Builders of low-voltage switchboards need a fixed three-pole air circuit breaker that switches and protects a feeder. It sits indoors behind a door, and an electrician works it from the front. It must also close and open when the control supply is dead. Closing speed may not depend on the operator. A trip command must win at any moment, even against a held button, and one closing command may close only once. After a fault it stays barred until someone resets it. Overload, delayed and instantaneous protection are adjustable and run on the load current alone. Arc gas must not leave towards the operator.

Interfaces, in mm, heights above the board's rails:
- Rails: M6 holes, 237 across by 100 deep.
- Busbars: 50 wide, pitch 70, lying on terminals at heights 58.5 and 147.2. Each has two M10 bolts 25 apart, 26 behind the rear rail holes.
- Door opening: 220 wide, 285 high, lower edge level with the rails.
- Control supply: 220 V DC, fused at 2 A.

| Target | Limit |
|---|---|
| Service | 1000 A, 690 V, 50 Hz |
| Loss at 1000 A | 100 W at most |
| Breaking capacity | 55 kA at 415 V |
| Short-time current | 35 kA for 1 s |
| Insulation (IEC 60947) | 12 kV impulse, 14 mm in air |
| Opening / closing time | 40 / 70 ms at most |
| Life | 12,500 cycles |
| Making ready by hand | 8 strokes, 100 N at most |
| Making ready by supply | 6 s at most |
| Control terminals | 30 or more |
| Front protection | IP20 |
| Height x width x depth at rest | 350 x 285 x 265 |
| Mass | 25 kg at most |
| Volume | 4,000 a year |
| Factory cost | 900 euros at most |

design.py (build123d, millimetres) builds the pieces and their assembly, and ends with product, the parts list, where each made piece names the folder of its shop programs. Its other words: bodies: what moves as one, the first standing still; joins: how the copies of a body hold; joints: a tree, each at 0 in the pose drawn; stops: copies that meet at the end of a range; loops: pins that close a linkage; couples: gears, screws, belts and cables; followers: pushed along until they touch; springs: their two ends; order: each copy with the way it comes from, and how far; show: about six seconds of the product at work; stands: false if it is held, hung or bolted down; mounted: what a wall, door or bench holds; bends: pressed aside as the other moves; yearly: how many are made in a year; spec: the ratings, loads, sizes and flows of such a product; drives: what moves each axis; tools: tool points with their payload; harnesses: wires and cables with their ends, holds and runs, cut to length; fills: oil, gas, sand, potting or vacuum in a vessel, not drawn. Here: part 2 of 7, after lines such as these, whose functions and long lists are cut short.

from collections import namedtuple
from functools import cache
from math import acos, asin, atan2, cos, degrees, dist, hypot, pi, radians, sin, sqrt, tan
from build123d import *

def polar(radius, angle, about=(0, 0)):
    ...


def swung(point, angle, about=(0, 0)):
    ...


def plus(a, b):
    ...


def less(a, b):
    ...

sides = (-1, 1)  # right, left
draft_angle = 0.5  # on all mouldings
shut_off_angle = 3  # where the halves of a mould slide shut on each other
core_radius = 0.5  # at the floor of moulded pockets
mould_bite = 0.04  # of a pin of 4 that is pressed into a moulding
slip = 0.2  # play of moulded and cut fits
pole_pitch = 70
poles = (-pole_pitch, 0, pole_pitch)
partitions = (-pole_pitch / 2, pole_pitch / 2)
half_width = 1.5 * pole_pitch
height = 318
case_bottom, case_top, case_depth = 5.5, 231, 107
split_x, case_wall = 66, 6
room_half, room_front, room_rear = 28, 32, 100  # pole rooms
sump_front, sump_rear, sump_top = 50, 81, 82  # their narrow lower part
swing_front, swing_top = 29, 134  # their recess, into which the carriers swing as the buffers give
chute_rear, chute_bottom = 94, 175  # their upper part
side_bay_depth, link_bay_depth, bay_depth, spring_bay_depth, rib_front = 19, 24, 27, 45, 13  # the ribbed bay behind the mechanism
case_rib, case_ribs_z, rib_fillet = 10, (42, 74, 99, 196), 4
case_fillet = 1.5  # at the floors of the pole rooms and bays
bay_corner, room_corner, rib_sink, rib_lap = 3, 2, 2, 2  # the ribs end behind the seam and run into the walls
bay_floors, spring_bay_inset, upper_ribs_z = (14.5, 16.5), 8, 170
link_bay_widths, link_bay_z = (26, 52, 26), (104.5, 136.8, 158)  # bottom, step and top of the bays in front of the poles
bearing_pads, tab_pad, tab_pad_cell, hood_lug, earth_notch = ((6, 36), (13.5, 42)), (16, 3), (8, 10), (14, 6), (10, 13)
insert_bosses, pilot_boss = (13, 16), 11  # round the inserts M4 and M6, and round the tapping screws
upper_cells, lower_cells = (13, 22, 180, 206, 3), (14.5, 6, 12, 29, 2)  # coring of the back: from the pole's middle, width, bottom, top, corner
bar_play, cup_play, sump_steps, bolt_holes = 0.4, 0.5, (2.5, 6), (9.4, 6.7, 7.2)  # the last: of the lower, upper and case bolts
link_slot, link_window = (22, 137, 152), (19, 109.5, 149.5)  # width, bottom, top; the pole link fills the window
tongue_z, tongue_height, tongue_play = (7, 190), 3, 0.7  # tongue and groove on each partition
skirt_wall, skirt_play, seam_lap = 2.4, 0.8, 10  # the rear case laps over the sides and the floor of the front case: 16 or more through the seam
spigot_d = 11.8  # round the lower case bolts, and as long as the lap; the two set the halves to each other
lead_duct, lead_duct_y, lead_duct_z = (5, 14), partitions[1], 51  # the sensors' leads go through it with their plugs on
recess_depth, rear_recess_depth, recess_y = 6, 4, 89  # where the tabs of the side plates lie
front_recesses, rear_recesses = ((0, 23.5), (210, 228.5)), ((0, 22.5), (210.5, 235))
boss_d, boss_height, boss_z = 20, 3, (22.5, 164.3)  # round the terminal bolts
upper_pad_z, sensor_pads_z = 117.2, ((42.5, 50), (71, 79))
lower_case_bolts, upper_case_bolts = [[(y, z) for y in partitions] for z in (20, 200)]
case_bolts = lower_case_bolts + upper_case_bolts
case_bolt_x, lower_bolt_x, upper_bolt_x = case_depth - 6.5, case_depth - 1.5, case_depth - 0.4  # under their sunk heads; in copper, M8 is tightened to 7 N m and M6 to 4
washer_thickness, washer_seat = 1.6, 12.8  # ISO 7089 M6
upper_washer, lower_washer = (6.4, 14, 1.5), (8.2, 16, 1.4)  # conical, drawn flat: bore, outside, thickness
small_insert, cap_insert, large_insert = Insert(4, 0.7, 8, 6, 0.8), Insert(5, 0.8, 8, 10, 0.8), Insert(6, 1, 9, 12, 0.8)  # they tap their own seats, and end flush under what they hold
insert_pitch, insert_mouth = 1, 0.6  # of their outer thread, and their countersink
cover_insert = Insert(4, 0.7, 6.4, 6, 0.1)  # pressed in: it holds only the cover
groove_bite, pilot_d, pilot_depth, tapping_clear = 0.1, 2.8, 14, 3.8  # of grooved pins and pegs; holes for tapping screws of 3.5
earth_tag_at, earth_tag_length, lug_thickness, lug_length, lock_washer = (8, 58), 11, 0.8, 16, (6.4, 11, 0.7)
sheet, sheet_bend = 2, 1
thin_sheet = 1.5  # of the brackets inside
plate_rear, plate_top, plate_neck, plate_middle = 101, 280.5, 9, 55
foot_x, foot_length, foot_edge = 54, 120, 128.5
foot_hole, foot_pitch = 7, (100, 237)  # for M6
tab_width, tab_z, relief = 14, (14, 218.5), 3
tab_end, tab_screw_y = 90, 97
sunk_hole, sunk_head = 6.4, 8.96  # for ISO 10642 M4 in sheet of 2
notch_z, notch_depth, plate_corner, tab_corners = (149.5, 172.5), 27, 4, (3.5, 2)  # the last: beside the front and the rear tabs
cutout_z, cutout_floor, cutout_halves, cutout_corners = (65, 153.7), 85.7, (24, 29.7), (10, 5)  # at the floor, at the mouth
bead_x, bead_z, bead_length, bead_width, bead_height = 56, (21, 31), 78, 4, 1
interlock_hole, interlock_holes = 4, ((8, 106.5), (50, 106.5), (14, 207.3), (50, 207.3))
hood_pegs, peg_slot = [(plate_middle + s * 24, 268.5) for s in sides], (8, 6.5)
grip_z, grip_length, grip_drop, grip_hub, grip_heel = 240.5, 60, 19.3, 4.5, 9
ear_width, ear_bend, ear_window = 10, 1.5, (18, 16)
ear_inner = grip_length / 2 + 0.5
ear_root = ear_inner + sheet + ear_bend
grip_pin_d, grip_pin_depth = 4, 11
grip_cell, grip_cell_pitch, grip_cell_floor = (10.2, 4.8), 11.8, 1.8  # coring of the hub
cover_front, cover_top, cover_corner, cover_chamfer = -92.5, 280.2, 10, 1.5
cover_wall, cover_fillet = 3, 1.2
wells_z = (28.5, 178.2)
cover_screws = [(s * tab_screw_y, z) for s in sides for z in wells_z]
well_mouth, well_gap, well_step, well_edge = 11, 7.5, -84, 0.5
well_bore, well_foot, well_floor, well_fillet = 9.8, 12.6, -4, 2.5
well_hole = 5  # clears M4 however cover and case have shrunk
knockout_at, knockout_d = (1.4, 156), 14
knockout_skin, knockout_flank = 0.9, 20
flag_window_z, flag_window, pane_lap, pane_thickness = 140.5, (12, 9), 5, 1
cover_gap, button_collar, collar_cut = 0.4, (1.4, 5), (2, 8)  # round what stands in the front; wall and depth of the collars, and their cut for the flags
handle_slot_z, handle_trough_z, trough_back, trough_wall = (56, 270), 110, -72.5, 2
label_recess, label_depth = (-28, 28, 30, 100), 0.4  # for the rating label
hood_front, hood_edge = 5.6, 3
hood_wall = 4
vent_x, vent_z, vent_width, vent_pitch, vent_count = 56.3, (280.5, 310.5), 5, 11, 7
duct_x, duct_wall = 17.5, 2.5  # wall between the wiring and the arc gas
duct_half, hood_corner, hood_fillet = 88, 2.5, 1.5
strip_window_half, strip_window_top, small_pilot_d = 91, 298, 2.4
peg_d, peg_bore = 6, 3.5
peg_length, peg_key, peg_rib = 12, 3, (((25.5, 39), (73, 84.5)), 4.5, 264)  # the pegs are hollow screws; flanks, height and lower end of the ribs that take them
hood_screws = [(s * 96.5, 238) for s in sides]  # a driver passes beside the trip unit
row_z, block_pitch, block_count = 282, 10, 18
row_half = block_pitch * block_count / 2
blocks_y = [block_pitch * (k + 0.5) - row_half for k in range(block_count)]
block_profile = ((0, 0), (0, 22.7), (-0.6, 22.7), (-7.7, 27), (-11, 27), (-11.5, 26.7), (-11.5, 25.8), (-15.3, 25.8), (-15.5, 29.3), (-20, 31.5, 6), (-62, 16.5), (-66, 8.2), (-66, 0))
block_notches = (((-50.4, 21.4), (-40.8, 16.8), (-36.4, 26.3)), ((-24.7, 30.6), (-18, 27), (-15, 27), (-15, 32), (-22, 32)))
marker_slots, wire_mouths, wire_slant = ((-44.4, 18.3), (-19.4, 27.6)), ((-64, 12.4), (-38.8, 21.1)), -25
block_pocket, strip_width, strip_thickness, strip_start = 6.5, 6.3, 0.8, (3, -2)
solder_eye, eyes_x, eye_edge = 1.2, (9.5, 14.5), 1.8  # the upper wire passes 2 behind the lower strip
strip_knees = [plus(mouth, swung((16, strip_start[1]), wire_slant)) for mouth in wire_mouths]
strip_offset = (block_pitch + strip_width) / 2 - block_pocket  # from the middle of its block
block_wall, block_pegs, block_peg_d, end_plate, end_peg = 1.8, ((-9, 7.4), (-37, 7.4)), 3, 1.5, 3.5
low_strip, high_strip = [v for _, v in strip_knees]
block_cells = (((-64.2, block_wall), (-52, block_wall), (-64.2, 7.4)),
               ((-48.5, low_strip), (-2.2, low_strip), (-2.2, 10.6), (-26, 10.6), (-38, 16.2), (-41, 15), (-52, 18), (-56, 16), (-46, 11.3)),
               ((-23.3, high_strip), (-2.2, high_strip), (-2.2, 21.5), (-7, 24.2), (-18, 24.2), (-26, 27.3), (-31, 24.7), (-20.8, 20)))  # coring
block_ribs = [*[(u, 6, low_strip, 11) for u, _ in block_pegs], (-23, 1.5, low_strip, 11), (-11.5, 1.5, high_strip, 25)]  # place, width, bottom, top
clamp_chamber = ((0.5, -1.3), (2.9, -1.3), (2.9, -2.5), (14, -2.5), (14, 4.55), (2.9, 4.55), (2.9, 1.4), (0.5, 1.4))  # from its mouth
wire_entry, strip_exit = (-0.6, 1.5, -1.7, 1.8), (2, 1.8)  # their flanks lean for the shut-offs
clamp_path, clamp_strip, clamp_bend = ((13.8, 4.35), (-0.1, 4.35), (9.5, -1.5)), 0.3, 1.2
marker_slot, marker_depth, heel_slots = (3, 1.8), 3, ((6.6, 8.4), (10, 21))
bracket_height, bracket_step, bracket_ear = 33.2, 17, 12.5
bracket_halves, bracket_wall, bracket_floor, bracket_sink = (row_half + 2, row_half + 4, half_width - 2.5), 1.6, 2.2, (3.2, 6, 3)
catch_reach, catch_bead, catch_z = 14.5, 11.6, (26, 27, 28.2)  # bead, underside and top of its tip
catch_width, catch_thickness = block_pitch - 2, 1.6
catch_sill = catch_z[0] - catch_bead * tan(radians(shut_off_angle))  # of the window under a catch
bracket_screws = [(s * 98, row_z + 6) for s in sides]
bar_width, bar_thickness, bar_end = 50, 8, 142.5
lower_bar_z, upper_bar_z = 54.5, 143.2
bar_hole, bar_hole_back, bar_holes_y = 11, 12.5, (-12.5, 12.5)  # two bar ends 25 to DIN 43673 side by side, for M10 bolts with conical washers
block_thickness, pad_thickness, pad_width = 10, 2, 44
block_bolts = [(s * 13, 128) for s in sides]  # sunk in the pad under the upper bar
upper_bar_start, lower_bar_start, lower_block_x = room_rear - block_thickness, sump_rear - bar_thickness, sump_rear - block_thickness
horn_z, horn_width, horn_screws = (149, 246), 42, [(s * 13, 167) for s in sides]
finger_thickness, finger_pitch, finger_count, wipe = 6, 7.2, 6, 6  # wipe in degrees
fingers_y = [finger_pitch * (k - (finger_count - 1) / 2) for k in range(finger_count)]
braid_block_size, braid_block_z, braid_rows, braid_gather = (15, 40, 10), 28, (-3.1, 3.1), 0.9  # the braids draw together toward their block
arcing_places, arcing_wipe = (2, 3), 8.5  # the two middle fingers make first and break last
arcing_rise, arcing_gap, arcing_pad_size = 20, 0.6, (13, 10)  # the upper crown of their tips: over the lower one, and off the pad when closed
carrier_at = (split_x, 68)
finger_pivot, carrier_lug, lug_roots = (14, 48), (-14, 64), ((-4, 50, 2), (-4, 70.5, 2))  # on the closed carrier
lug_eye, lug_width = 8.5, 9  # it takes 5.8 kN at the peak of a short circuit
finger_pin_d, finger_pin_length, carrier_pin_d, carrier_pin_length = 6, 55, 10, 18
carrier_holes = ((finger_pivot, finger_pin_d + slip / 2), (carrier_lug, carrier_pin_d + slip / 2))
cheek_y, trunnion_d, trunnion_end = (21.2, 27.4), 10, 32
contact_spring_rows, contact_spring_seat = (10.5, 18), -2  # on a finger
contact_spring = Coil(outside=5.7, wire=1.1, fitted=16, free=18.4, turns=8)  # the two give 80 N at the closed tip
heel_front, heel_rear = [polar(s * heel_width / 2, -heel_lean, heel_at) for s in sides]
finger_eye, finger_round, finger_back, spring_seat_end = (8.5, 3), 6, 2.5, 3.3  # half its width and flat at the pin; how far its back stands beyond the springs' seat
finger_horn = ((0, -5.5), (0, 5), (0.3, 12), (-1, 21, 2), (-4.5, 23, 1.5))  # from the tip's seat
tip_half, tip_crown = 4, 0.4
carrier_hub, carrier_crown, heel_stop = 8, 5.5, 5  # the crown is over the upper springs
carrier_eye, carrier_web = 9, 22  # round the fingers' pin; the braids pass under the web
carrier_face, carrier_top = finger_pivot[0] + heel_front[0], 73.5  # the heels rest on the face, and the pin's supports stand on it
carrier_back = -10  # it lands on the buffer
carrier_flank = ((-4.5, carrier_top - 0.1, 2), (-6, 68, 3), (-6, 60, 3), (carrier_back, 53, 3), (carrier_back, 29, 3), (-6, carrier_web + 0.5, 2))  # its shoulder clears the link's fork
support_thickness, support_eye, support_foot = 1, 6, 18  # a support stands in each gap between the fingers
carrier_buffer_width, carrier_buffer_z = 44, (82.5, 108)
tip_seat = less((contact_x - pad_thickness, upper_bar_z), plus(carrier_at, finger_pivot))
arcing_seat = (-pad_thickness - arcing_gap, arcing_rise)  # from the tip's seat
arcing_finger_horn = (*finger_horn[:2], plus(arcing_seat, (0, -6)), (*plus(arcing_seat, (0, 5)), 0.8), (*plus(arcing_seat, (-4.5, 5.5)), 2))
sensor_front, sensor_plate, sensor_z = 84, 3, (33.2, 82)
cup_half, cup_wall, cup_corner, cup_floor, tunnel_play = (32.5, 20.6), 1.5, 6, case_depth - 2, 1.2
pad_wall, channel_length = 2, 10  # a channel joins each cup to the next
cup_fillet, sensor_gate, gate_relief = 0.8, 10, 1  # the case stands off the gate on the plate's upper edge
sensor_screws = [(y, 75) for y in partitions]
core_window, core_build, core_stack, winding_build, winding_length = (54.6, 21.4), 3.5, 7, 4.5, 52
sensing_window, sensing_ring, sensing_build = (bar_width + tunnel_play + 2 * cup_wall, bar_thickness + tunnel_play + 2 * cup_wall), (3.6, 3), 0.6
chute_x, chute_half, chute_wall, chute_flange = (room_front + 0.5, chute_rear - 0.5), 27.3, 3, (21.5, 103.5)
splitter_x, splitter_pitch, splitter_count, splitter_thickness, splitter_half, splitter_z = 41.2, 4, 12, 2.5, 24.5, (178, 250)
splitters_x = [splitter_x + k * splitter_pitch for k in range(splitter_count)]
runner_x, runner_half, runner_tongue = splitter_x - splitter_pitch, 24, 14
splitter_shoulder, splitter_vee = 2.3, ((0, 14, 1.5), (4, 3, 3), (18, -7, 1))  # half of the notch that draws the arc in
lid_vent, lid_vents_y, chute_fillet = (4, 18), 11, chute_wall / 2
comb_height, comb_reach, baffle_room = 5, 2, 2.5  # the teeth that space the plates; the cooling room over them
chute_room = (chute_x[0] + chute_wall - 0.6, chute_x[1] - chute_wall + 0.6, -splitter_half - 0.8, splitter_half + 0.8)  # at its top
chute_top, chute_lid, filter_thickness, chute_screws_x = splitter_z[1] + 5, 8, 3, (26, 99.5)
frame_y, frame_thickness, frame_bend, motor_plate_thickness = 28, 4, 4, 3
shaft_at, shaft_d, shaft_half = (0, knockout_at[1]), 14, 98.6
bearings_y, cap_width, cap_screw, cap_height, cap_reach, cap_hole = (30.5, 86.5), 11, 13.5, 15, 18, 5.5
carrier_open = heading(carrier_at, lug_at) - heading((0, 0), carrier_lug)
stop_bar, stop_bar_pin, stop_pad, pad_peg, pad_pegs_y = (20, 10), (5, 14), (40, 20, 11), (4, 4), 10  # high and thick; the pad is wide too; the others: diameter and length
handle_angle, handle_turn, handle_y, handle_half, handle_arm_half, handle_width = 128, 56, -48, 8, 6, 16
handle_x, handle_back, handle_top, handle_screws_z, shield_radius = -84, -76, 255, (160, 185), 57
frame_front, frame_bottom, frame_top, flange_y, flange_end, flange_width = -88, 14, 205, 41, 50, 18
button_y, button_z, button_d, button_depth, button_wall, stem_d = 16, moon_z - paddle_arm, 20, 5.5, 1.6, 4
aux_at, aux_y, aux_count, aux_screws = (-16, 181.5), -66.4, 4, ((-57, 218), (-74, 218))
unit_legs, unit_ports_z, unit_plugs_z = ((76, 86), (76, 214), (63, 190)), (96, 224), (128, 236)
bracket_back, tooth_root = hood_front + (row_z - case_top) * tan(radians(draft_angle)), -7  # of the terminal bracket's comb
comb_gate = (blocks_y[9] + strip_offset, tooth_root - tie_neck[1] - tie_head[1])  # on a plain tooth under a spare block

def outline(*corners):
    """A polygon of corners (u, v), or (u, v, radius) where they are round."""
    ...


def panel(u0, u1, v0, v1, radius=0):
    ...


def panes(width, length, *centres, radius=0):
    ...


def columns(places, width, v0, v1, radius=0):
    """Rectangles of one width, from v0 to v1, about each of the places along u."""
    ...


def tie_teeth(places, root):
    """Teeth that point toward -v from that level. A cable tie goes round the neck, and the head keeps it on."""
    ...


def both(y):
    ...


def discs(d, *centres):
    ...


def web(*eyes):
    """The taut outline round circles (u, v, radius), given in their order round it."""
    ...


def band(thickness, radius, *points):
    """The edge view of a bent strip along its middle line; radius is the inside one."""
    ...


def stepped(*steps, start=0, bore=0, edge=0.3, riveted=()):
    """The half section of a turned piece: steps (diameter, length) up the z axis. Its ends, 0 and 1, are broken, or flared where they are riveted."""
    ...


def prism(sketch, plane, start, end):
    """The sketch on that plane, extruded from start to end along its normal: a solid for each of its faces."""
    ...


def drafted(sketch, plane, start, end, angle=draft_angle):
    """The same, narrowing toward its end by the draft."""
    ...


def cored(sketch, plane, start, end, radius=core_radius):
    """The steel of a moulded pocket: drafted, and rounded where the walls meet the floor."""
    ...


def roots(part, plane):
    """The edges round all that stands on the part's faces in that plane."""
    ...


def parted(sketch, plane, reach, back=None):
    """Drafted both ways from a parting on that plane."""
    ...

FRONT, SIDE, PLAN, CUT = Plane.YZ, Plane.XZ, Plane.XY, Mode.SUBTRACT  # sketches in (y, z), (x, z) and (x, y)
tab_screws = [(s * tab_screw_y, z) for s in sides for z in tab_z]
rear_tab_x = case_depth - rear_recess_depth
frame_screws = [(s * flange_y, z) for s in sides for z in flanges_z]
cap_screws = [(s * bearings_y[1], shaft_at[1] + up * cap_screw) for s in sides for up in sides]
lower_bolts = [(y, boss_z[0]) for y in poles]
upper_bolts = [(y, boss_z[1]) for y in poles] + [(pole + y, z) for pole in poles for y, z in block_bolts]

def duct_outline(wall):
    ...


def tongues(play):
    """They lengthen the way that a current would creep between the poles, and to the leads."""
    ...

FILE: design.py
def skirt(wall, beyond=0):
    """Round both sides and the floor of the case."""
    with BuildSketch() as shape:
        add(panel(*both(half_width + beyond), case_bottom - beyond, case_top + 1))
        add(panel(*both(half_width - wall), case_bottom + wall, height), mode=CUT)
    return shape.sketch


def tab_recesses(spans, face, floor):
    return [solid for span in spans for solid in drafted(columns(both(recess_y + 10), 20, *span), FRONT, face, floor)]


def trunnion_seats():
    return [solid for y in poles for solid in prism(discs(trunnion_d + slip, carrier_at), SIDE, y - trunnion_end - slip, y + trunnion_end + slip)]


def chute_pilots(x):
    return drafted(discs(pilot_d + 0.1, *[(x, y) for y in poles]), PLAN, case_top, case_top - pilot_depth)


# Seats of the inserts: the insert, its places, its mouth, and its way in along x. The long ones are cored and then drilled straight
rear_seats = ((small_insert, tab_screws, rear_tab_x, -1),)
front_seats = ((small_insert, tab_screws, recess_depth, 1), (cover_insert, cover_screws, 0, 1))
long_seats = ((large_insert, lower_case_bolts, split_x - seam_lap, -1), (large_insert, upper_case_bolts, split_x, -1), (large_insert, frame_screws, 0, 1), (cap_insert, cap_screws, 0, 1))


def insert_seats(seats):
    return [solid for insert, places, mouth, way in seats for solid in prism(discs(insert.outside - insert.bite, *places), FRONT, mouth, mouth + way * (insert.length + insert_pitch))]


def make_front_case(drilled=True):
    inner, floor, roof = half_width - case_wall, case_bottom + case_wall, case_top - case_wall
    rib_end, pads_y, lug_back = inner + rib_lap, both(recess_y + tab_pad_cell[0] / 2), hood_front - slip / 2
    with BuildSketch() as grid:
        add(panes(rib_end - flange_y, case_rib, *[(y, z) for y in both((rib_end + flange_y) / 2) for z in case_ribs_z]))
        for z0, z1 in ((floor - rib_lap, case_ribs_z[2]), (upper_ribs_z, roof + rib_lap)):
            add(columns(both(pole_pitch), case_rib, z0, z1))
        deep = grid.vertices().filter_by_position(Axis.Y, floor, case_ribs_z[1])
        fillet([corner for corner in deep if abs(abs(corner.X) - pole_pitch) < case_rib], rib_fillet)
    with BuildPart() as case:
        add(drafted(panel(-half_width, half_width, case_bottom, case_top + 1), FRONT, split_x, 0))
        split(bisect_by=PLAN.offset(case_top), keep=Keep.BOTTOM)
        # Ribbed bay behind the mechanism, with the half bearings of the pole shaft
        add(cored(panel(-inner, inner, bay_floors[0], roof - bay_corner, bay_corner), FRONT, 0, side_bay_depth, case_fillet), mode=CUT)
        for y, width in zip(poles, link_bay_widths):
            for bottom, depth in zip(link_bay_z, (link_bay_depth, bay_depth)):
                add(drafted(columns([y], width, bottom, link_bay_z[2], room_corner), FRONT, side_bay_depth, depth), mode=CUT)
        add(cored(panel(*both(inner - spring_bay_inset), bay_floors[1], sump_top - spring_bay_inset, bay_corner), FRONT, side_bay_depth, spring_bay_depth, case_fillet)
            + drafted(columns(poles, *link_slot, room_corner), FRONT, bay_depth, swing_front), mode=CUT)
        add(drafted(columns(poles, link_slot[0], swing_top, link_slot[2], core_radius), FRONT, link_bay_depth, bay_depth), mode=CUT)
        add(drafted(columns(both(flange_y), case_rib, floor - rib_lap, roof + rib_lap), FRONT, spring_bay_depth, rib_front))
        add(drafted(grid.sketch, FRONT, spring_bay_depth, rib_sink))
        for y, size in zip(bearings_y, bearing_pads):
            add(drafted(panes(*size, *[(s * y, shaft_at[1]) for s in sides]), FRONT, swing_front, 0))
        for z0, z1 in ((floor, front_recesses[0][1] + tab_pad[1]), (front_recesses[1][0] - tab_pad[1], roof)):
            add(drafted(columns(pads_y, tab_pad[0], z0, z1), FRONT, spring_bay_depth, 0))
        for d, places in (*zip(insert_bosses, (cover_screws, frame_screws)), (pilot_boss, unit_legs + aux_screws)):
            add(drafted(discs(d, *places), FRONT, spring_bay_depth, 0))
        add(drafted(discs(insert_bosses[1], *lower_case_bolts), FRONT, spring_bay_depth, spring_bay_depth - seam_lap))
        add(drafted(panes(lug_back, hood_lug[0], *[(hood_front - lug_back / 2, y) for y, _ in hood_screws], radius=1), PLAN, case_top, hood_screws[0][1] + hood_lug[1]))
        add(prism(discs(shaft_d + slip, shaft_at), SIDE, *both(inner - 1)) + tab_recesses(front_recesses, 0, recess_depth), mode=CUT)
        # Pole rooms, rebate, sockets, link windows, seats of trunnions and buffers, grooves, duct and coring
        for bottom, top, x in ((floor, height, sump_front), (sump_top, height, room_front), (sump_top, swing_top, swing_front)):
            add(cored(columns(poles, 2 * room_half, bottom, top, room_corner), FRONT, split_x, x, case_fillet), mode=CUT)
        add(drafted(discs(insert_bosses[1], *lower_case_bolts), FRONT, sump_front, split_x))
        add(cored(skirt(skirt_wall + skirt_play, 2), FRONT, split_x, split_x - seam_lap, skirt_play) + drafted(discs(spigot_d + slip, *lower_case_bolts), FRONT, split_x, split_x - seam_lap), mode=CUT)
        for x in (link_bay_depth, room_front):
            add(drafted(columns(poles, *link_window, core_radius), FRONT, swing_front, x, -draft_angle), mode=CUT)
        add(trunnion_seats() + drafted(discs(pad_peg[0], *[(pole + y, sum(carrier_buffer_z) / 2) for pole in poles for y in both(pad_pegs_y)]), FRONT, swing_front, swing_front - pad_peg[1] - 1)
            + drafted(tongues(0), FRONT, split_x, split_x - tongue_height - slip), mode=CUT)
        add(drafted(duct_outline(3 * slip), FRONT, 0, split_x), mode=CUT)
        for x, z in ((sump_front, floor + case_wall), (room_front, tab_z[1])):
            add(drafted(panes(*tab_pad_cell, *[(y, z) for y in pads_y], radius=room_corner), FRONT, x + case_fillet, side_bay_depth), mode=CUT)
        # Notches for the earth tags, seats of inserts and pilot holes
        add(drafted(panes(2 * case_wall, earth_notch[0], *[(y, earth_tag_at[1]) for y in both(half_width - case_wall / 2)]), FRONT, 0, earth_notch[1]), mode=CUT)
        add(insert_seats(front_seats) + drafted(discs(pilot_d + 0.1, *unit_legs, *aux_screws), FRONT, 0, pilot_depth - thin_sheet) + chute_pilots(chute_screws_x[0]), mode=CUT)
        for insert, places, mouth, way in long_seats:
            add(drafted(discs(insert.outside - insert.bite - 2 * slip, *places), FRONT, mouth, mouth + way * (insert.length + 4)), mode=CUT)
        if drilled:
            add(prism(discs(tapping_clear, *hood_screws), FRONT, 0, hood_front) + insert_seats(long_seats), mode=CUT)
    return case.part


def make_rear_case():
    bosses = [(y, z) for y in poles for z in boss_z]
    crown, lap_end = case_depth + boss_height, split_x - seam_lap + slip
    with BuildPart() as case:
        add(drafted(panel(-half_width, half_width, case_bottom, case_top + 1), FRONT, split_x, case_depth))
        add(drafted(skirt(skirt_wall), FRONT, split_x, lap_end) + drafted(discs(spigot_d, *lower_case_bolts), FRONT, split_x, lap_end))
        split(bisect_by=PLAN.offset(case_top), keep=Keep.BOTTOM)
        add(tab_recesses(rear_recesses, case_depth, rear_tab_x), mode=CUT)
        add(drafted(discs(boss_d, *bosses), FRONT, case_depth, crown) + drafted(columns(poles, bar_width, upper_pad_z, upper_bar_z), FRONT, case_depth, crown))
        # Tongues, duct, pole rooms, trunnion seats, sensor pockets, bar slots and coring
        add(drafted(tongues(tongue_play), FRONT, split_x, split_x - tongue_height))
        add(drafted(duct_outline(slip), FRONT, sensor_front, split_x - tongue_height), mode=CUT)
        for bottom, top, x in ((case_bottom + case_wall, height, sump_rear), (sump_top - sump_steps[0], height, chute_rear), (sump_top + sump_steps[1], chute_bottom, room_rear)):
            add(cored(columns(poles, 2 * room_half, bottom, top, room_corner), FRONT, split_x, x, case_fillet), mode=CUT)
        add([*trunnion_seats(), sensor_blank(cup_play / 2, sensor_front)], mode=CUT)
        add(drafted(panes(sensor_gate + 4 * gate_relief, 2 * gate_relief, (0, sensor_z[1]), radius=core_radius), FRONT, case_depth, case_depth - sensor_plate), mode=CUT)
        add(drafted(tunnel_walls(2 * slip), FRONT, sensor_front, sump_rear)
            + drafted(panes(bar_width + bar_play, bar_thickness + bar_play, *[(y, upper_bar_z) for y in poles]), FRONT, crown, room_rear), mode=CUT)
        for (aside, *cell), floor in ((upper_cells, room_rear + case_wall / 2), (lower_cells, sump_rear + case_wall)):
            add(cored(columns([y + s * aside for y in poles for s in sides], *cell), FRONT, case_depth, floor, case_fillet), mode=CUT)
        # Sunk bolts, inserts and pilot holes
        for d, (places, head_x, (_, outside, thickness), wall_x) in zip(bolt_holes, ((lower_bolts, lower_bolt_x, lower_washer, sump_rear), (upper_bolts, upper_bolt_x, upper_washer, room_rear))):
            add(drafted(discs(d, *places), FRONT, head_x - thickness, wall_x) + drafted(discs(outside + 0.6, *places), FRONT, crown, head_x - thickness), mode=CUT)
        add(drafted(discs(bolt_holes[2], *case_bolts), FRONT, case_depth, lap_end) + drafted(discs(washer_seat, *case_bolts), FRONT, case_depth, case_bolt_x - washer_thickness)
            + insert_seats(rear_seats) + drafted(discs(pilot_d + 0.1, *sensor_screws), FRONT, case_depth - sensor_plate, case_depth - pilot_depth)
            + chute_pilots(chute_screws_x[1]), mode=CUT)
    return case.part


@cache
def make_right_side_plate():
    """Its inner face lies on y = 0."""
    bend = sheet + sheet_bend
    front_tab, rear_tab = recess_depth + sheet_bend, rear_tab_x - sheet_bend
    gap = tab_width / 2 + relief
    low, high = tab_z
    notch = [(x, z, plate_corner) for x, z in ((0, notch_z[1]), (notch_depth, notch_z[1]), (notch_depth, notch_z[0]), (0, notch_z[0]))]
    front_edge = [(0, plate_top, plate_corner), (0, high + gap, tab_corners[0]), (plate_neck + 1, high + gap), (plate_neck + 1, high - gap), (0, high - gap, tab_corners[0]),
                  *notch, (0, low + gap, tab_corners[0]), (plate_neck, low + gap)]
    flank = list(zip((cutout_floor, plate_rear), cutout_halves, cutout_corners))
    rear_edge = [(x, z + s * half, radius) for z in cutout_z for s in sides for x, half, radius in flank[::s]]
    reliefs = [z + s * (tab_width + relief) / 2 for z in tab_z for s in sides]
    with BuildPart() as plate:
        with BuildSketch(SIDE) as blank:
            add(outline((plate_neck, bend), (plate_rear, bend), *rear_edge, (plate_rear, plate_top, plate_corner), *front_edge))
            add(discs(relief, *[(x, z) for z in reliefs for x in (plate_neck + (z > notch_z[0]), plate_rear)]), mode=CUT)
            for z in (low + gap, high - gap, high + gap):
                fillet(blank.vertices().sort_by_distance((plate_rear, z, 0))[0], tab_corners[1])
            for z in tab_z:
                add(panel(front_tab, rear_tab, z - tab_width / 2, z + tab_width / 2))
            for s in sides:
                root, end, z0, z1 = plate_middle + s * ear_root, plate_middle + s * (ear_root - ear_window[0]), grip_z - ear_window[1] / 2, grip_z + ear_window[1] / 2
                add(outline((root, z0), (end, z0, plate_corner), (end, z1, plate_corner), (root, z1)), mode=CUT)
            add(discs(interlock_hole, *interlock_holes), mode=CUT)
            with Locations(*hood_pegs):
                SlotOverall(*peg_slot, rotation=90, mode=CUT)
        extrude(amount=sheet)
        # Foot
        add(prism(band(sheet, sheet_bend, (-sheet / 2, bend + 0.5), (-sheet / 2, sheet / 2), (-bend - 1, sheet / 2)), FRONT, plate_neck, plate_rear))
        add(prism(panel(foot_x - foot_length / 2, foot_x + foot_length / 2, half_width - foot_edge, -bend - 0.5, plate_corner), PLAN, 0, sheet))
        add(prism(discs(foot_hole, *[(foot_x + s * foot_pitch[0] / 2, half_width - foot_pitch[1] / 2) for s in sides]), PLAN, 0, sheet), mode=CUT)
        # Tabs round the case
        for z in tab_z:
            for root, way in ((front_tab, -1), (rear_tab, 1)):
                x = root + way * (sheet_bend + sheet / 2)
                add(prism(band(sheet, sheet_bend, (root - way, -sheet / 2), (x, -sheet / 2), (x, half_width - tab_end)), PLAN, z - tab_width / 2, z + tab_width / 2))
                with Locations(Plane((root + way * bend, half_width - tab_screw_y, z), z_dir=(way, 0, 0))):
                    Cylinder(sunk_hole / 2, 2 * sheet, mode=CUT)
                    Cone(sunk_head / 2 - sheet, sunk_head / 2, sheet, align=(Align.CENTER, Align.CENTER, Align.MAX), mode=CUT)
        # Ears of the lifting grip
        pivot = (-sheet - grip_hub, grip_z)
        for s in sides:
            x = plate_middle + s * (ear_inner + sheet / 2)
            add(prism(band(sheet, ear_bend, (plate_middle + s * (ear_root + 1), -sheet / 2), (x, -sheet / 2), (x, pivot[0])), PLAN, grip_z - ear_width / 2, grip_z + ear_width / 2))
            with BuildSketch(FRONT.offset(x)):
                add(discs(ear_width, pivot))
                add(panel(pivot[0], 0, 0, height), mode=CUT)
            extrude(amount=sheet / 2, both=True)
            add(prism(discs(grip_pin_d + 0.3, pivot), FRONT, x - sheet / 2, x + sheet / 2), mode=CUT)
        # Two embossed ribs
        ribs = [web(*[(bead_x + s * (bead_length - bead_width) / 2, z, bead_width / 2) for s in sides]) for z in bead_z]
        for rib in ribs:
            add(drafted(rib, SIDE, sheet, sheet + bead_height, 45))
            add(drafted(rib, SIDE, 0, bead_height, 45), mode=CUT)
    return plate.part


def make_left_side_plate():
    with BuildPart() as plate:
        add(make_right_side_plate())
        mirror(about=SIDE, mode=Mode.REPLACE)
    return plate.part


def grip_pin_seats():
    return [prism(discs(grip_pin_d), FRONT, s * (grip_length / 2 - grip_pin_depth), s * 2 * grip_length)[0] for s in sides]


def make_lifting_grip():
    """Hangs from its axis along x, outside toward -y. Swung out, its heel bears on the side plate."""
    half = grip_length / 2
    with BuildPart() as grip:
        with BuildSketch(FRONT):
            Circle(grip_hub - 0.3)
            add(outline((0, grip_hub), (-grip_heel, grip_hub - 0.1), (-grip_heel, 1.8), (-grip_hub, 1.7, 1), (-grip_hub, -grip_drop), (-0.5, -grip_drop, 2), (0, 0)))
        extrude(amount=half, both=True)
        for s in sides:  # cheeks, on which it rests
            add(prism(outline((-1, 0), (-1, 2.5 - grip_drop), (grip_hub, 3 - grip_drop, 1), (grip_hub, -10), (3, 0)), FRONT, s * (half - 2.5), s * half))
        add(parted(panes(grip_length, 3 * grip_drop), SIDE, grip_heel + 1), mode=Mode.INTERSECT)
        # Coring of the hub and seats of the pins
        add(cored(panes(*grip_cell, *[(k * grip_cell_pitch, 0) for k in (-1, 0, 1)], radius=1.2), SIDE, -grip_hub, grip_cell_floor, 0.8), mode=CUT)
        add(grip_pin_seats(), mode=CUT)
    return grip.part


def make_grip_pin():
    length, radius = grip_pin_depth + ear_root - grip_length / 2, (grip_pin_d + mould_bite) / 2
    with BuildPart() as pin:
        revolve(SIDE * outline((0, 0), (radius - 0.4, 0), (radius, 0.8), (radius, length - 1.5), (0.5, length), (0, length)), Axis.Z)
    return pin.part


def knockouts():
    """Thin places opposite the ends of the pole shaft."""
    return [drafted(discs(knockout_d, knockout_at), SIDE, s * half_width, s * (half_width - cover_wall + knockout_skin), knockout_flank)[0] for s in sides]


def trough_room():
    """It holds the handle's trough, whose open lower end leans for the shut-off."""
    inside, top, reach = cover_front + cover_wall, handle_slot_z[1] + 2 * trough_wall, handle_width / 2 + 2 * trough_wall
    end = handle_trough_z + (trough_back - inside) * tan(radians(shut_off_angle))
    return prism(outline((inside, handle_trough_z), (trough_back, end), (trough_back, top), (inside, top)), SIDE, -handle_y - reach, reach - handle_y)[0]


def make_front_cover():
    inside, (collar_wall, collar_depth) = cover_front + cover_wall, button_collar
    slot = [handle_y + s * (handle_width / 2 + 0.5) for s in sides]
    buttons = [(s * button_y, button_z) for s in sides]
    with BuildSketch() as room:
        add(panel(*both(half_width - cover_wall), case_bottom + cover_wall, cover_top - cover_wall, cover_corner - cover_wall))
        add(discs(well_foot, *cover_screws), mode=CUT)
        fillet(room.vertices(Select.LAST), well_fillet)
    with BuildPart() as cover:
        add(drafted(panel(*both(half_width), case_bottom, cover_top, cover_corner), FRONT, 0, cover_front))
        chamfer(cover.faces().sort_by(Axis.X)[0].edges(), cover_chamfer)
        add(cored(room.sketch, FRONT, 0, inside, cover_fillet) + knockouts(), mode=CUT)
        # Screw wells, whose mouths are open to the sides
        add(drafted(panes(half_width - tab_screw_y, well_gap, *[(s * (half_width + tab_screw_y) / 2, z) for s in sides for z in wells_z]), FRONT, cover_front, well_step), mode=CUT)
        add(drafted(discs(well_mouth, *cover_screws), FRONT, cover_front, well_step - well_edge), mode=CUT)
        add(drafted(discs(well_mouth - slip, *cover_screws), FRONT, well_step - well_edge, well_step, 45), mode=CUT)
        add(drafted(discs(well_bore, *cover_screws), FRONT, well_step, well_floor), mode=CUT)
        extrude(FRONT * discs(well_hole, *cover_screws), well_floor, mode=CUT)
        # Trough of the handle
        add(drafted(panel(slot[0] - trough_wall, slot[1] + trough_wall, handle_slot_z[0], handle_slot_z[1] + trough_wall, 1), FRONT, inside, trough_back)[0] & trough_room())
        add(drafted(panel(*slot, *handle_slot_z, 2), FRONT, cover_front, trough_back - trough_wall), mode=CUT)
        add(drafted(panel(*slot, handle_slot_z[0], handle_top + 1, 2), FRONT, cover_front, trough_back), mode=CUT)
        # Collars of the buttons
        add(drafted(discs(button_d + 2 * (cover_gap + collar_wall), *buttons), FRONT, inside, inside + collar_depth))
        add(prism(panel(*both(frame_y), button_z - button_d, button_z - collar_cut[1]), FRONT, inside + collar_cut[0], inside + collar_depth), mode=CUT)
        add(drafted(discs(button_d + 2 * cover_gap, *buttons), FRONT, cover_front, inside + collar_depth), mode=CUT)
        # Windows for flags and trip unit, and the label's recess
        add(drafted(panes(*flag_window, *[(y, flag_window_z) for y, _ in buttons], radius=1), FRONT, cover_front, inside), mode=CUT)
        add(drafted(unit_outline(-cover_gap), FRONT, cover_front, inside), mode=CUT)
        extrude(FRONT.offset(cover_front) * panel(*label_recess, 2), label_depth, mode=CUT)
    return cover.part


def make_flag_pane():
    with BuildPart() as pane:
        extrude(panes(2 * button_y + flag_window[0] + 2 * pane_lap, flag_window[1] + 2 * pane_lap, radius=2), pane_thickness)
    return pane.part

def hood_rooms():
    """The gas room, with the ribs for the pegs, and the wiring duct."""
    (ribs_x, rise, foot), inner, roof = peg_rib, half_width - hood_wall, height - hood_wall
    plain = panel(duct_x + duct_wall, chute_flange[1] + 0.5, *both(inner), hood_corner)
    with BuildSketch() as ribbed:
        add(plain)
        add([panel(*flanks, y - rise, y + rise, hood_fillet) for flanks in ribs_x for y in both(inner)], mode=CUT)
        fillet([ribbed.vertices().sort_by_distance((x, y, 0))[0] for flanks in ribs_x for x in flanks for y in both(inner)], hood_corner)
    with BuildPart() as rooms:
        add(cored(ribbed.sketch, PLAN, case_top, roof, hood_fillet))
        add(drafted(plain, PLAN, case_top, foot))
        add(cored(panel(hood_front + hood_wall, duct_x, *both(duct_half), hood_corner), PLAN, case_top, roof, hood_fillet))
    return rooms.solids()


def make_arc_hood(tapped=True):
    """With its pegs and screws out it lifts off between the side plates, and leaves the wired terminal row behind."""
    inside = half_width - hood_wall - peg_rib[1] - 1
    with BuildPart() as hood:
        add(drafted(panel(hood_front, case_depth, *both(half_width - slip)), PLAN, case_top, height))
        fillet(hood.edges().filter_by_position(Axis.Z, case_top + 1, height + 1), hood_edge)
        # Rooms, the window for strips and wires, which is open below, and pilot holes
        add(hood_rooms(), mode=CUT)
        add(cored(panel(*both(strip_window_half), case_top - 2, strip_window_top, 1), FRONT, hood_front, eyes_x[1] + eye_edge + slip), mode=CUT)
        add(drafted(discs(pilot_d + 0.1, *hood_screws), FRONT, hood_front, duct_x - 2), mode=CUT)
        add(drafted(discs(small_pilot_d, *bracket_screws), FRONT, hood_front, duct_x - 3), mode=CUT)
        # Vents, and the threads of the pegs
        vents = columns([vent_x + vent_pitch * (k - vent_count // 2) for k in range(vent_count)], vent_width, *vent_z, 1)
        for s in sides:
            add(drafted(vents, SIDE, s * half_width, s * inside), mode=CUT)
            if tapped:
                add(prism(discs(peg_d, *hood_pegs), SIDE, s * half_width, s * inside), mode=CUT)
    return hood.part


def make_hood_peg():
    """A hollow screw whose end, at z = 0, stands in a slot of the side plate."""
    with BuildPart() as peg:
        revolve(stepped((peg_d, peg_length), start=-peg_length, edge=0.5), Axis.Z)
        Hole(peg_bore / 2, sheet)
        with BuildSketch():
            RegularPolygon(peg_key / 2, 6, major_radius=False)
        extrude(amount=-peg_length, mode=CUT)
    return peg.part


# ---------------------------------------------------------------- control terminal row


def catch_windows():
    """The room under each catch, which is open to the back."""
    low, roof = catch_z[0], bracket_height - catch_thickness
    room = outline((-catch_bead, low), (0, catch_sill), (2 * hood_front, catch_sill - 0.1), (2 * hood_front, roof + 0.1), (0, roof), (-catch_bead, roof - (bracket_height - catch_z[2]) * catch_bead / catch_reach))
    root = panes(catch_width + slip, 3 * bracket_height)
    flanks = drafted(root, FRONT, 0, -catch_reach, shut_off_angle)[0] + drafted(root, FRONT, 0, 2 * hood_front, -draft_angle)[0]
    blade = prism(room, SIDE, -block_pitch, block_pitch)[0] & flanks
    return [Pos(0, y, 0) * blade for y in blocks_y]


def comb_room(depth):
    """The room in front of the terminal bracket's comb, down to that depth. Its roof and flanks lean for the shut-off."""
    return drafted(panel(*both(row_half + 0.5), -depth, 0.5), FRONT, 0, bracket_back, shut_off_angle)


def make_terminal_bracket():
    """Its lower front edge is the origin; its back leans with the hood. The wires are tied to its comb, which takes their pull off the solder."""
    foot, head = bracket_back, bracket_back + bracket_height * tan(radians(draft_angle))
    (bead, under, tip), (row, step, ear), (hole, sink, sink_depth), wall = catch_z, bracket_halves, bracket_sink, bracket_wall
    wedge = ((0, under), (0, bracket_height), (-catch_reach, tip), (-catch_reach, under))
    strips_y, screws = [y + strip_offset for y in blocks_y], [(y, z - row_z) for y, z in bracket_screws]
    with BuildSketch() as face:
        add(panel(*both(row), 0, bracket_height))
        add(panel(*both(step), 0, bracket_step))
        add(panel(*both(ear), 0, bracket_ear, 2))
    with BuildSketch() as cells:
        add(panel(*both(row - wall), wall, catch_sill - wall))
        add(panel(*both(step - wall), wall, bracket_step - wall))
        add(columns([y + block_pitch / 2 for y in strips_y[:-1]], wall, 0, bracket_height), mode=CUT)
        fillet(cells.vertices(), 0.8)
    with BuildSketch() as comb:
        add(panel(*both(row_half), tooth_root, wall - slip, 1))
        add(tie_teeth(strips_y[:-1], tooth_root))
        add(columns([comb_gate[0]], block_pitch - 1, comb_gate[1], tooth_root))
        fillet(comb.vertices().filter_by_position(Axis.Y, tooth_root - slip, tooth_root + slip).sort_by(Axis.X)[1:-1], wall / 2)
    with BuildPart() as bracket:
        extrude(SIDE * outline((0, 0), (foot, 0), (head, bracket_height), (0, bracket_height)), half_width, both=True)
        add(drafted(face.sketch, FRONT, 0, head + 1), mode=Mode.INTERSECT)
        # A cheek at each end, and a sprung catch with its bead for each block
        catch = outline(*wedge, (0.5 - catch_reach, bead, 0.5), (-catch_bead, bead), (-catch_bead, under))
        cheek = outline(*wedge[:3], (-catch_reach, under + 0.15))
        for shape, width, taper, places in ((cheek, wall, draft_angle, both(row - wall / 2)), (catch, catch_width, shut_off_angle, blocks_y)):
            with Locations(*[(0, y) for y in places]):
                add(prism(shape, SIDE, -width, width)[0] & drafted(panes(width, 3 * bracket_height), FRONT, 0, -catch_reach, taper)[0])
        # Windows, coring, comb, slots for the strips and sunk screws
        add(catch_windows() + cored(cells.sketch, FRONT, head, bracket_floor) + comb_room(wall), mode=CUT)
        add(drafted(comb.sketch, FRONT, foot, foot + wall))
        fillet(bracket.edges().filter_by(Axis.Y).sort_by_distance((foot, 0, 0))[0], wall / 2)
        extrude(FRONT * panes(strip_width + 2 * slip, strip_thickness + 0.3, *[(y, v) for y in strips_y for _, v in strip_knees]), sink_depth, mode=CUT)
        extrude(FRONT * discs(hole, *screws), head, mode=CUT)
        extrude(FRONT * discs(sink, *screws), sink_depth, mode=CUT)
    return bracket.part


def strip_path(way, end):
    return (plus(wire_mouths[way], swung(strip_start, wire_slant)), strip_knees[way], (end, strip_knees[way][1]))


def block_rooms():
    """Mouths, clamp chambers and the strips' beds; coring, whose ribs hold the strips down; sockets for the end plate."""
    with BuildSketch() as ways:
        for way, mouth in enumerate(wire_mouths):
            add(band(strip_thickness + slip, 0.9, *strip_path(way, 0)))
            with Locations(Location(mouth, wire_slant)):
                add(outline(*clamp_chamber))
    with BuildSketch() as ends:
        add(panes(*strip_exit, (0, low_strip), (0, high_strip)))
        with Locations(*[Location(mouth, wire_slant) for mouth in wire_mouths]):
            add(panel(*wire_entry))
    with BuildSketch() as coring:
        for cell in block_cells:
            add(outline(*cell))
        for u, width, bottom, top in block_ribs:
            add(columns([u], width, bottom - 1, top), mode=CUT)
    return (drafted(ways.sketch, PLAN, 0, block_pocket) + drafted(ends.sketch, PLAN, 0, block_pocket, shut_off_angle) + drafted(coring.sketch, PLAN, 0, block_pitch - block_wall)
            + prism(discs(block_peg_d, *block_pegs), PLAN, 0, end_peg) + drafted(discs(block_peg_d, *block_pegs), PLAN, end_peg, block_pitch - block_wall, 1))


def make_terminal_block():
    """One slice with two push-in ways. Its open side lies on z = 0."""
    with BuildPart() as block:
        add(drafted(outline(*block_profile), PLAN, 0, block_pitch))
        for notch in block_notches:
            add(drafted(outline(*notch), PLAN, block_pitch, 1.5), mode=CUT)
        with BuildSketch(PLAN.offset(block_pitch)):
            with Locations(*marker_slots):
                Rectangle(*marker_slot, rotation=wire_slant)
            for ends in heel_slots:
                add(panel(block_profile[2][0], 0, *ends))
        extrude(amount=-marker_depth, mode=CUT)
        add(block_rooms(), mode=CUT)
    return block.part


def make_terminal_end_plate():
    with BuildPart() as plate:
        extrude(outline(*block_profile), end_plate)
        extrude(discs(block_peg_d + groove_bite, *block_pegs), end_plate + end_peg)
        add(drafted(discs(block_peg_d / 2, *block_pegs), PLAN, end_plate + end_peg, 0.8 * end_plate), mode=CUT)
    return plate.part


def terminal_strip(way):
    with BuildPart() as strip:
        extrude(band(strip_thickness, 1, *strip_path(way, eyes_x[way] + eye_edge)), strip_width)
        with Locations(Plane((eyes_x[way], strip_knees[way][1], strip_width / 2), z_dir=(0, 1, 0))):
            Hole(solder_eye / 2)
    return strip.part


def make_long_terminal_strip():
    return terminal_strip(0)


def make_short_terminal_strip():
    return terminal_strip(1)


def make_clamp_spring():
    """Its back lies on the chamber's roof, and its free leg presses the wire onto the strip. The mouth is the origin."""
    with BuildPart() as spring:
        extrude(band(clamp_strip, clamp_bend, *clamp_path), strip_width)
    return spring.part


# ---------------------------------------------------------------- poles


def terminal_bar(start):
    with BuildPart() as bar:
        extrude(panel(0, bar_end - start, -bar_width / 2, bar_width / 2), bar_thickness / 2, both=True)
        with Locations(*[(bar_end - bar_hole_back - start, y) for y in bar_holes_y]):
            Hole(bar_hole / 2)
    return bar.part


def make_upper_terminal():
    return terminal_bar(upper_bar_start)


def make_lower_terminal():
    return terminal_bar(lower_bar_start)


def make_upper_block():
    """Brazed on its bar; the M6 bolt is the origin."""
    with BuildPart() as block:
        extrude(panel(-bar_width / 2, bar_width / 2, upper_bar_z + bar_thickness / 2 - boss_z[1], 10), block_thickness)
        Hole(3)
        with Locations(*[(y, z - boss_z[1], block_thickness) for y, z in horn_screws]):
            CounterSinkHole(2, 3, counter_sink_angle=90)
    return block.part


def make_lower_block():
    with BuildPart() as block:
        extrude(panel(-bar_width / 2, bar_width / 2, -10, lower_bar_z - bar_thickness / 2 - boss_z[0]), block_thickness)
        Hole(4)
    return block.part


def make_contact_block():
    """Brazed under the upper bar, it takes the blow of the fingers to the case. The bar's underside is v = 0."""
    underside = upper_bar_z - bar_thickness / 2
    with BuildPart() as block:
        extrude(panel(-bar_width / 2, bar_width / 2, -30, 0), block_thickness)
        with Locations(*[(y, z - underside) for y, z in block_bolts]):
            Hole(3)
    return block.part


def make_braid_block():
    """Brazed on the front of the lower block, so far down that the carrier's axis lies in the middle of the braids."""
    with BuildPart() as block:
        extrude(panes(*braid_block_size[:2]), braid_block_size[2])
    return block.part


def make_fixed_contact():
    with BuildPart() as pad:
        extrude(panes(pad_width, bar_thickness, radius=0.5), pad_thickness)
    return pad.part


def make_arcing_horn():
    with BuildPart() as horn:
        extrude(panel(-horn_width / 2, horn_width / 2, horn_z[0] - boss_z[1], horn_z[1] - boss_z[1], 3), sheet)
        with Locations(*[Plane((y, z - boss_z[1], 0), z_dir=(0, 0, -1)) for y, z in horn_screws]):
            CounterSinkHole(sunk_hole / 2, sunk_head / 2, counter_sink_angle=90)
    return horn.part


def make_arcing_pad():
    with BuildPart() as pad:
        extrude(panes(*arcing_pad_size, radius=0.5), pad_thickness)
    return pad.part


def moving_contact(corners, turn):
    """About its pin, as it lies in the open carrier; its tip stands square to the fixed contact after that turn."""
    horn = [(*swung(plus(tip_seat, corner), -turn), *corner[2:]) for corner in corners]
    seat, back, (eye, flat) = contact_spring_seat, contact_spring_seat - finger_back, finger_eye
    low, high = contact_spring_rows[0] - spring_seat_end, contact_spring_rows[1] + spring_seat_end
    with BuildPart() as finger:
        extrude(outline(heel_front, heel_rear, (eye, -flat, finger_round), *horn, (back, high + 9, finger_round), (back, high), (seat, high), (seat, low), (back, low),
                        (-eye, flat, finger_round), plus(heel_front, (0, heel_stop + 1))), finger_thickness / 2, both=True)
        Hole((finger_pin_d + slip / 2) / 2)
    return finger.part


def make_contact_finger():
    return moving_contact(finger_horn, wipe)


def make_arcing_finger():
    """As the pole opens it rolls off the fixed contact and onto the arcing pad."""
    return moving_contact(arcing_finger_horn, arcing_wipe)


def crowned_face(seat=(0, 0)):
    low, high = [plus(seat, (pad_thickness - tip_crown, v)) for v in both(tip_half)]
    with BuildSketch() as face:
        with BuildLine():
            Polyline(low, *[plus(seat, (0, v)) for v in both(tip_half)], high)
            ThreePointArc(high, plus(seat, (pad_thickness, 0)), low)
        make_face()
    return face.sketch


def make_contact_tip():
    with BuildPart() as tip:
        extrude(crowned_face(), finger_thickness / 2, both=True)
    return tip.part


def make_arcing_tip():
    """Its lower crown carries the current, and its upper one draws the arc."""
    edge, upper = pad_thickness - tip_crown, plus(arcing_seat, (0, -tip_half))
    with BuildPart() as tip:
        with BuildSketch():
            add([crowned_face(), crowned_face(arcing_seat), outline((0, tip_half), (edge, tip_half), plus(upper, (edge, 0)), upper, *arcing_finger_horn[2:0:-1])])
        extrude(amount=finger_thickness / 2, both=True)
    return tip.part


def make_contact_carrier(drilled=True):
    """About its trunnions, upright as when closed."""
    pocket_floor = finger_pivot[0] + contact_spring_seat - contact_spring.fitted
    rows, heel_end = [finger_pivot[1] + row for row in contact_spring_rows], finger_pivot[1] + heel_front[1]
    cheek, lug = web((0, 0, carrier_hub), (*finger_pivot, carrier_eye), (0, rows[1], carrier_crown)), web((*carrier_lug, lug_eye), *lug_roots)
    body = outline(*carrier_flank, (0, carrier_web), (carrier_face, heel_end, 0.5), (carrier_face, carrier_top - 0.1, 2), (0, carrier_top))
    with BuildPart() as carrier:
        for shape, z0, z1 in ((body, *both(cheek_y[1])), (cheek, *cheek_y), (cheek, -cheek_y[1], -cheek_y[0]), (lug, *both(lug_width / 2))):
            add(prism(shape, PLAN, z0 - 1, z1 + 1)[0] & parted(panel(-carrier_top, 2 * carrier_top, z0, z1), FRONT, 25))
        for s in sides:
            revolve(SIDE * outline((0, s * (cheek_y[1] - 1)), (trunnion_d / 2, s * (cheek_y[1] - 1)), (trunnion_d / 2, s * (trunnion_end - 0.2)), (0, s * trunnion_end)), Axis.Z)
        add(drafted(discs(contact_spring.outside + 0.4, *[(row, y) for row in rows for y in fingers_y]), FRONT, carrier_face, pocket_floor), mode=CUT)
        if drilled:
            for at, d in carrier_holes:
                with Locations(at):
                    Hole(d / 2)
    return carrier.part


def make_pin_support():
    """About the fingers' pin. It takes the thrust of the two fingers beside it straight to the carrier's face, so that the pin doesn't bend."""
    sole, corner = carrier_face - finger_pivot[0], support_thickness
    with BuildPart() as support:
        extrude(web((0, 0, support_eye), *[(sole + corner, v, corner) for v in both(support_foot / 2 - corner)]), support_thickness / 2, both=True)
        Hole((finger_pin_d + slip / 2) / 2)
    return support.part


def make_carrier_buffer():
    """Its back is x = 0, and the open carrier lies on its slope. The three stop the 6.5 J of an opening within 6 degrees of the pole shaft, which has 8 of room."""
    middle, tall = sum(carrier_buffer_z) / 2, carrier_buffer_z[1] - carrier_buffer_z[0]
    x, z = less(polar(carrier_back, carrier_open, carrier_at), (swing_front, middle))
    with BuildPart() as buffer:
        add(drafted(panes(carrier_buffer_width, tall, radius=2), FRONT, 0, tall))
        split(bisect_by=Plane((x, 0, z), z_dir=(cos(radians(carrier_open)), 0, sin(radians(carrier_open)))), keep=Keep.BOTTOM)
        add(drafted(discs(pad_peg[0] - slip / 2, *[(y, 0) for y in both(pad_pegs_y)]), FRONT, 0, -pad_peg[1]))
    return buffer.part


def tunnel_walls(play):
    return panes(sensing_window[0] + play, sensing_window[1] + play, *[(y, lower_bar_z) for y in poles], radius=1)


def cups(wall):
    """The three cups and their channels, with that wall round their rooms. All leads rise from the resin of the left channel."""
    grow = wall - cup_wall
    with BuildSketch() as row:
        add(panes(2 * (cup_half[0] + grow), 2 * (cup_half[1] + grow), *[(y, lower_bar_z) for y in poles], radius=cup_corner + grow))
        add(panes(channel_length, lead_duct[1] + 2 * wall, *[(y, lead_duct_z) for y in partitions]))
        fillet([corner for y in partitions for corner in row.vertices().sort_by_distance((y, lead_duct_z, 0))[:4]], cup_fillet - grow)
    return row.sketch


def sensor_blank(play, rim):
    """The sensor housing's plate with its cups left solid; with play, their pocket in the rear case."""
    back, reach = case_depth - sensor_plate, pole_pitch + cup_half[0] + slip + play
    with BuildPart() as blank:
        add(prism(panel(*both(half_width), 0, case_top), FRONT, case_depth, back))
        add(cored(cups(cup_wall + play), FRONT, back, rim))
        fillet(roots(blank, FRONT.offset(back)), cup_fillet)
        add(drafted(panel(*both(reach), sensor_z[0] - play, sensor_z[1] + play, room_corner), FRONT, case_depth, sump_rear), mode=Mode.INTERSECT)
    return blank.part


def sensor_tunnels():
    return drafted(panes(bar_width + tunnel_play, bar_thickness + tunnel_play, *[(y, lower_bar_z) for y in poles], radius=cup_fillet), FRONT, case_depth + boss_height, sump_rear)


def make_sensor_housing():
    """Three ring cups on one plate, which closes the back of the case. They are potted to the rim, and their tunnels reach through the case's wall."""
    back, crown = case_depth - sensor_plate, case_depth + boss_height
    with BuildPart() as housing:
        add(sensor_blank(0, sensor_front + slip))
        for z0, z1 in sensor_pads_z:
            add(drafted(panes(bar_width, z1 - z0, *[(y, (z0 + z1) / 2) for y in poles]), FRONT, case_depth, crown))
        # Rooms of the cups, tunnels and coring
        add(cored(cups(0), FRONT, sensor_front, cup_floor, cup_fillet), mode=CUT)
        add(drafted(tunnel_walls(slip), FRONT, cup_floor, sump_rear + slip))
        fillet(roots(housing, FRONT.offset(cup_floor)), cup_fillet)
        for z0, z1 in sensor_pads_z:
            add(cored(columns(poles, bar_width - 2 * pad_wall, z0 + pad_wall, z1 - pad_wall, 1), FRONT, crown, case_depth, cup_fillet), mode=CUT)
        add(sensor_tunnels(), mode=CUT)
        add(prism(discs(tapping_clear, *sensor_screws), FRONT, back, case_depth), mode=CUT)
    return housing.part


def make_sensor_core():
    with BuildPart() as core:
        with BuildSketch():
            RectangleRounded(core_window[0] + 2 * core_build, core_window[1] + 2 * core_build, 3)
            RectangleRounded(*core_window, 1, mode=CUT)
        extrude(amount=core_stack)
    return core.part


def make_supply_winding():
    """One is wound on each long limb of the core; side by side they feed the trip unit."""
    with BuildPart() as winding:
        with BuildSketch():
            RectangleRounded(core_stack + 2 * winding_build, core_build + 2 * winding_build, winding_build)
            Rectangle(core_stack, core_build, mode=CUT)
        extrude(amount=winding_length / 2, both=True)
    return winding.part


def sensing_shape(inset):
    """The ring round the tunnel, less the inset on all sides."""
    with BuildSketch() as ring:
        for grow, mode in ((sensing_ring[0] - inset, Mode.ADD), (inset, CUT)):
            RectangleRounded(sensing_window[0] + 2 * grow, sensing_window[1] + 2 * grow, 0.8 + grow, mode=mode)
    return prism(ring.sketch, PLAN, inset, sensing_ring[1] - inset)


def make_coil_former():
    with BuildPart() as former:
        add(sensing_shape(sensing_build))
    return former.part


def make_sensing_coil():
    """The air-core coil, wound evenly all round its former."""
    with BuildPart() as coil:
        add(sensing_shape(0))
        add(sensing_shape(sensing_build), mode=CUT)
        extrude(discs(1.5, (bar_width / 2 - 3, (sensing_window[1] + sensing_ring[0]) / 2)), sensing_build, mode=CUT)  # where its two ends come out
    return coil.part


def comb():
    """A tooth on both sides behind each plate."""
    gaps = [x + splitter_pitch / 2 for x in (runner_x, *splitters_x)]
    return panes(splitter_pitch - splitter_thickness - slip, comb_reach + 0.5, *[(x, y) for x in gaps for y in both(splitter_half - comb_reach / 2 + 0.25)])


def make_chute_housing():
    """Its lower part hangs in the top of a pole room; the shoulder on which it sits is z = 0."""
    top, bottom, ledge = chute_top - case_top, chute_bottom - case_top + 0.5, splitter_z[0] - case_top
    with BuildSketch() as head:
        add(panel(chute_x[0] - 2, chute_x[1] + 2, -room_half - 2, room_half + 2, 3))
        add(panel(*chute_flange, -6, 6, 4))
        fillet([root for x in chute_x for root in head.vertices().sort_by_distance((x, 0, 0))[:2]], chute_fillet)
    with BuildPart() as housing:
        add(drafted(panel(*chute_x, -chute_half, chute_half, 2), PLAN, 0, bottom))
        add(drafted(head.sketch, PLAN, 0, top))
        add(drafted(panel(*chute_room, chute_fillet), PLAN, top, bottom) + drafted(discs(4.3, *[(x, 0) for x in chute_screws_x]), PLAN, top, 0), mode=CUT)
        # Ledges on which the plates stand
        add(drafted(panes(chute_room[1] - chute_room[0], comb_reach + 1.2, *[(sum(chute_x) / 2, y) for y in both(splitter_half - comb_reach / 2 + 0.5)]), PLAN, bottom, ledge))
        add(drafted(comb(), PLAN, ledge, ledge + comb_height))
    return housing.part


def make_splitter():
    """Its shoulders stand in the grooves of the housing; its legs hang down to the path of the fingers' horns."""
    tall, leg, (throat, *vee) = splitter_z[1] - splitter_z[0], splitter_half - splitter_shoulder, splitter_vee
    edge = [*vee, (leg, *vee[-1][1:]), (leg, 0), (splitter_half, 0), (splitter_half, tall, 1)]
    with BuildPart() as plate:
        extrude(outline(throat, *edge, *[(-u, *rest) for u, *rest in reversed(edge)]), splitter_thickness / 2, both=True)
    return plate.part


def make_arc_runner():
    """Stands in the first groove; its tongue reaches down in front of the open fingers, clear of their overswing."""
    with BuildPart() as runner:
        extrude(panel(*both(runner_half), 0, splitter_z[1] - splitter_z[0], 1), splitter_thickness / 2, both=True)
        extrude(panel(*both(horn_width / 2), -runner_tongue, runner_tongue, 3), splitter_thickness / 2, both=True)
    return runner.part


def make_chute_baffle():
    """Holds the splitters down and apart; its slots stand over the plates, so that the gas has to turn."""
    x0, x1, y0, y1 = chute_room
    with BuildPart() as baffle:
        add(drafted(panel(x0 + slip, x1 - slip, y0 + slip, y1 - slip, chute_fillet), PLAN, 0, chute_top - splitter_z[1]))
        add(prism(comb(), PLAN, -comb_height / 2, 0))
        add(drafted(panel(x0 + 2.5, x1 - 2.5, 5 - splitter_half, splitter_half - 5, 1), PLAN, 0, baffle_room), mode=CUT)
        add(prism(panes(sheet, 15, *[(x, s * 9.5) for x in splitters_x for s in sides], radius=0.5), PLAN, 0, chute_lid), mode=CUT)
    return baffle.part


def make_chute_filter():
    with BuildPart() as mesh:
        extrude(panel(chute_x[0] + 1, chute_x[1] - 1, -splitter_half, splitter_half, 2), filter_thickness)
    return mesh.part
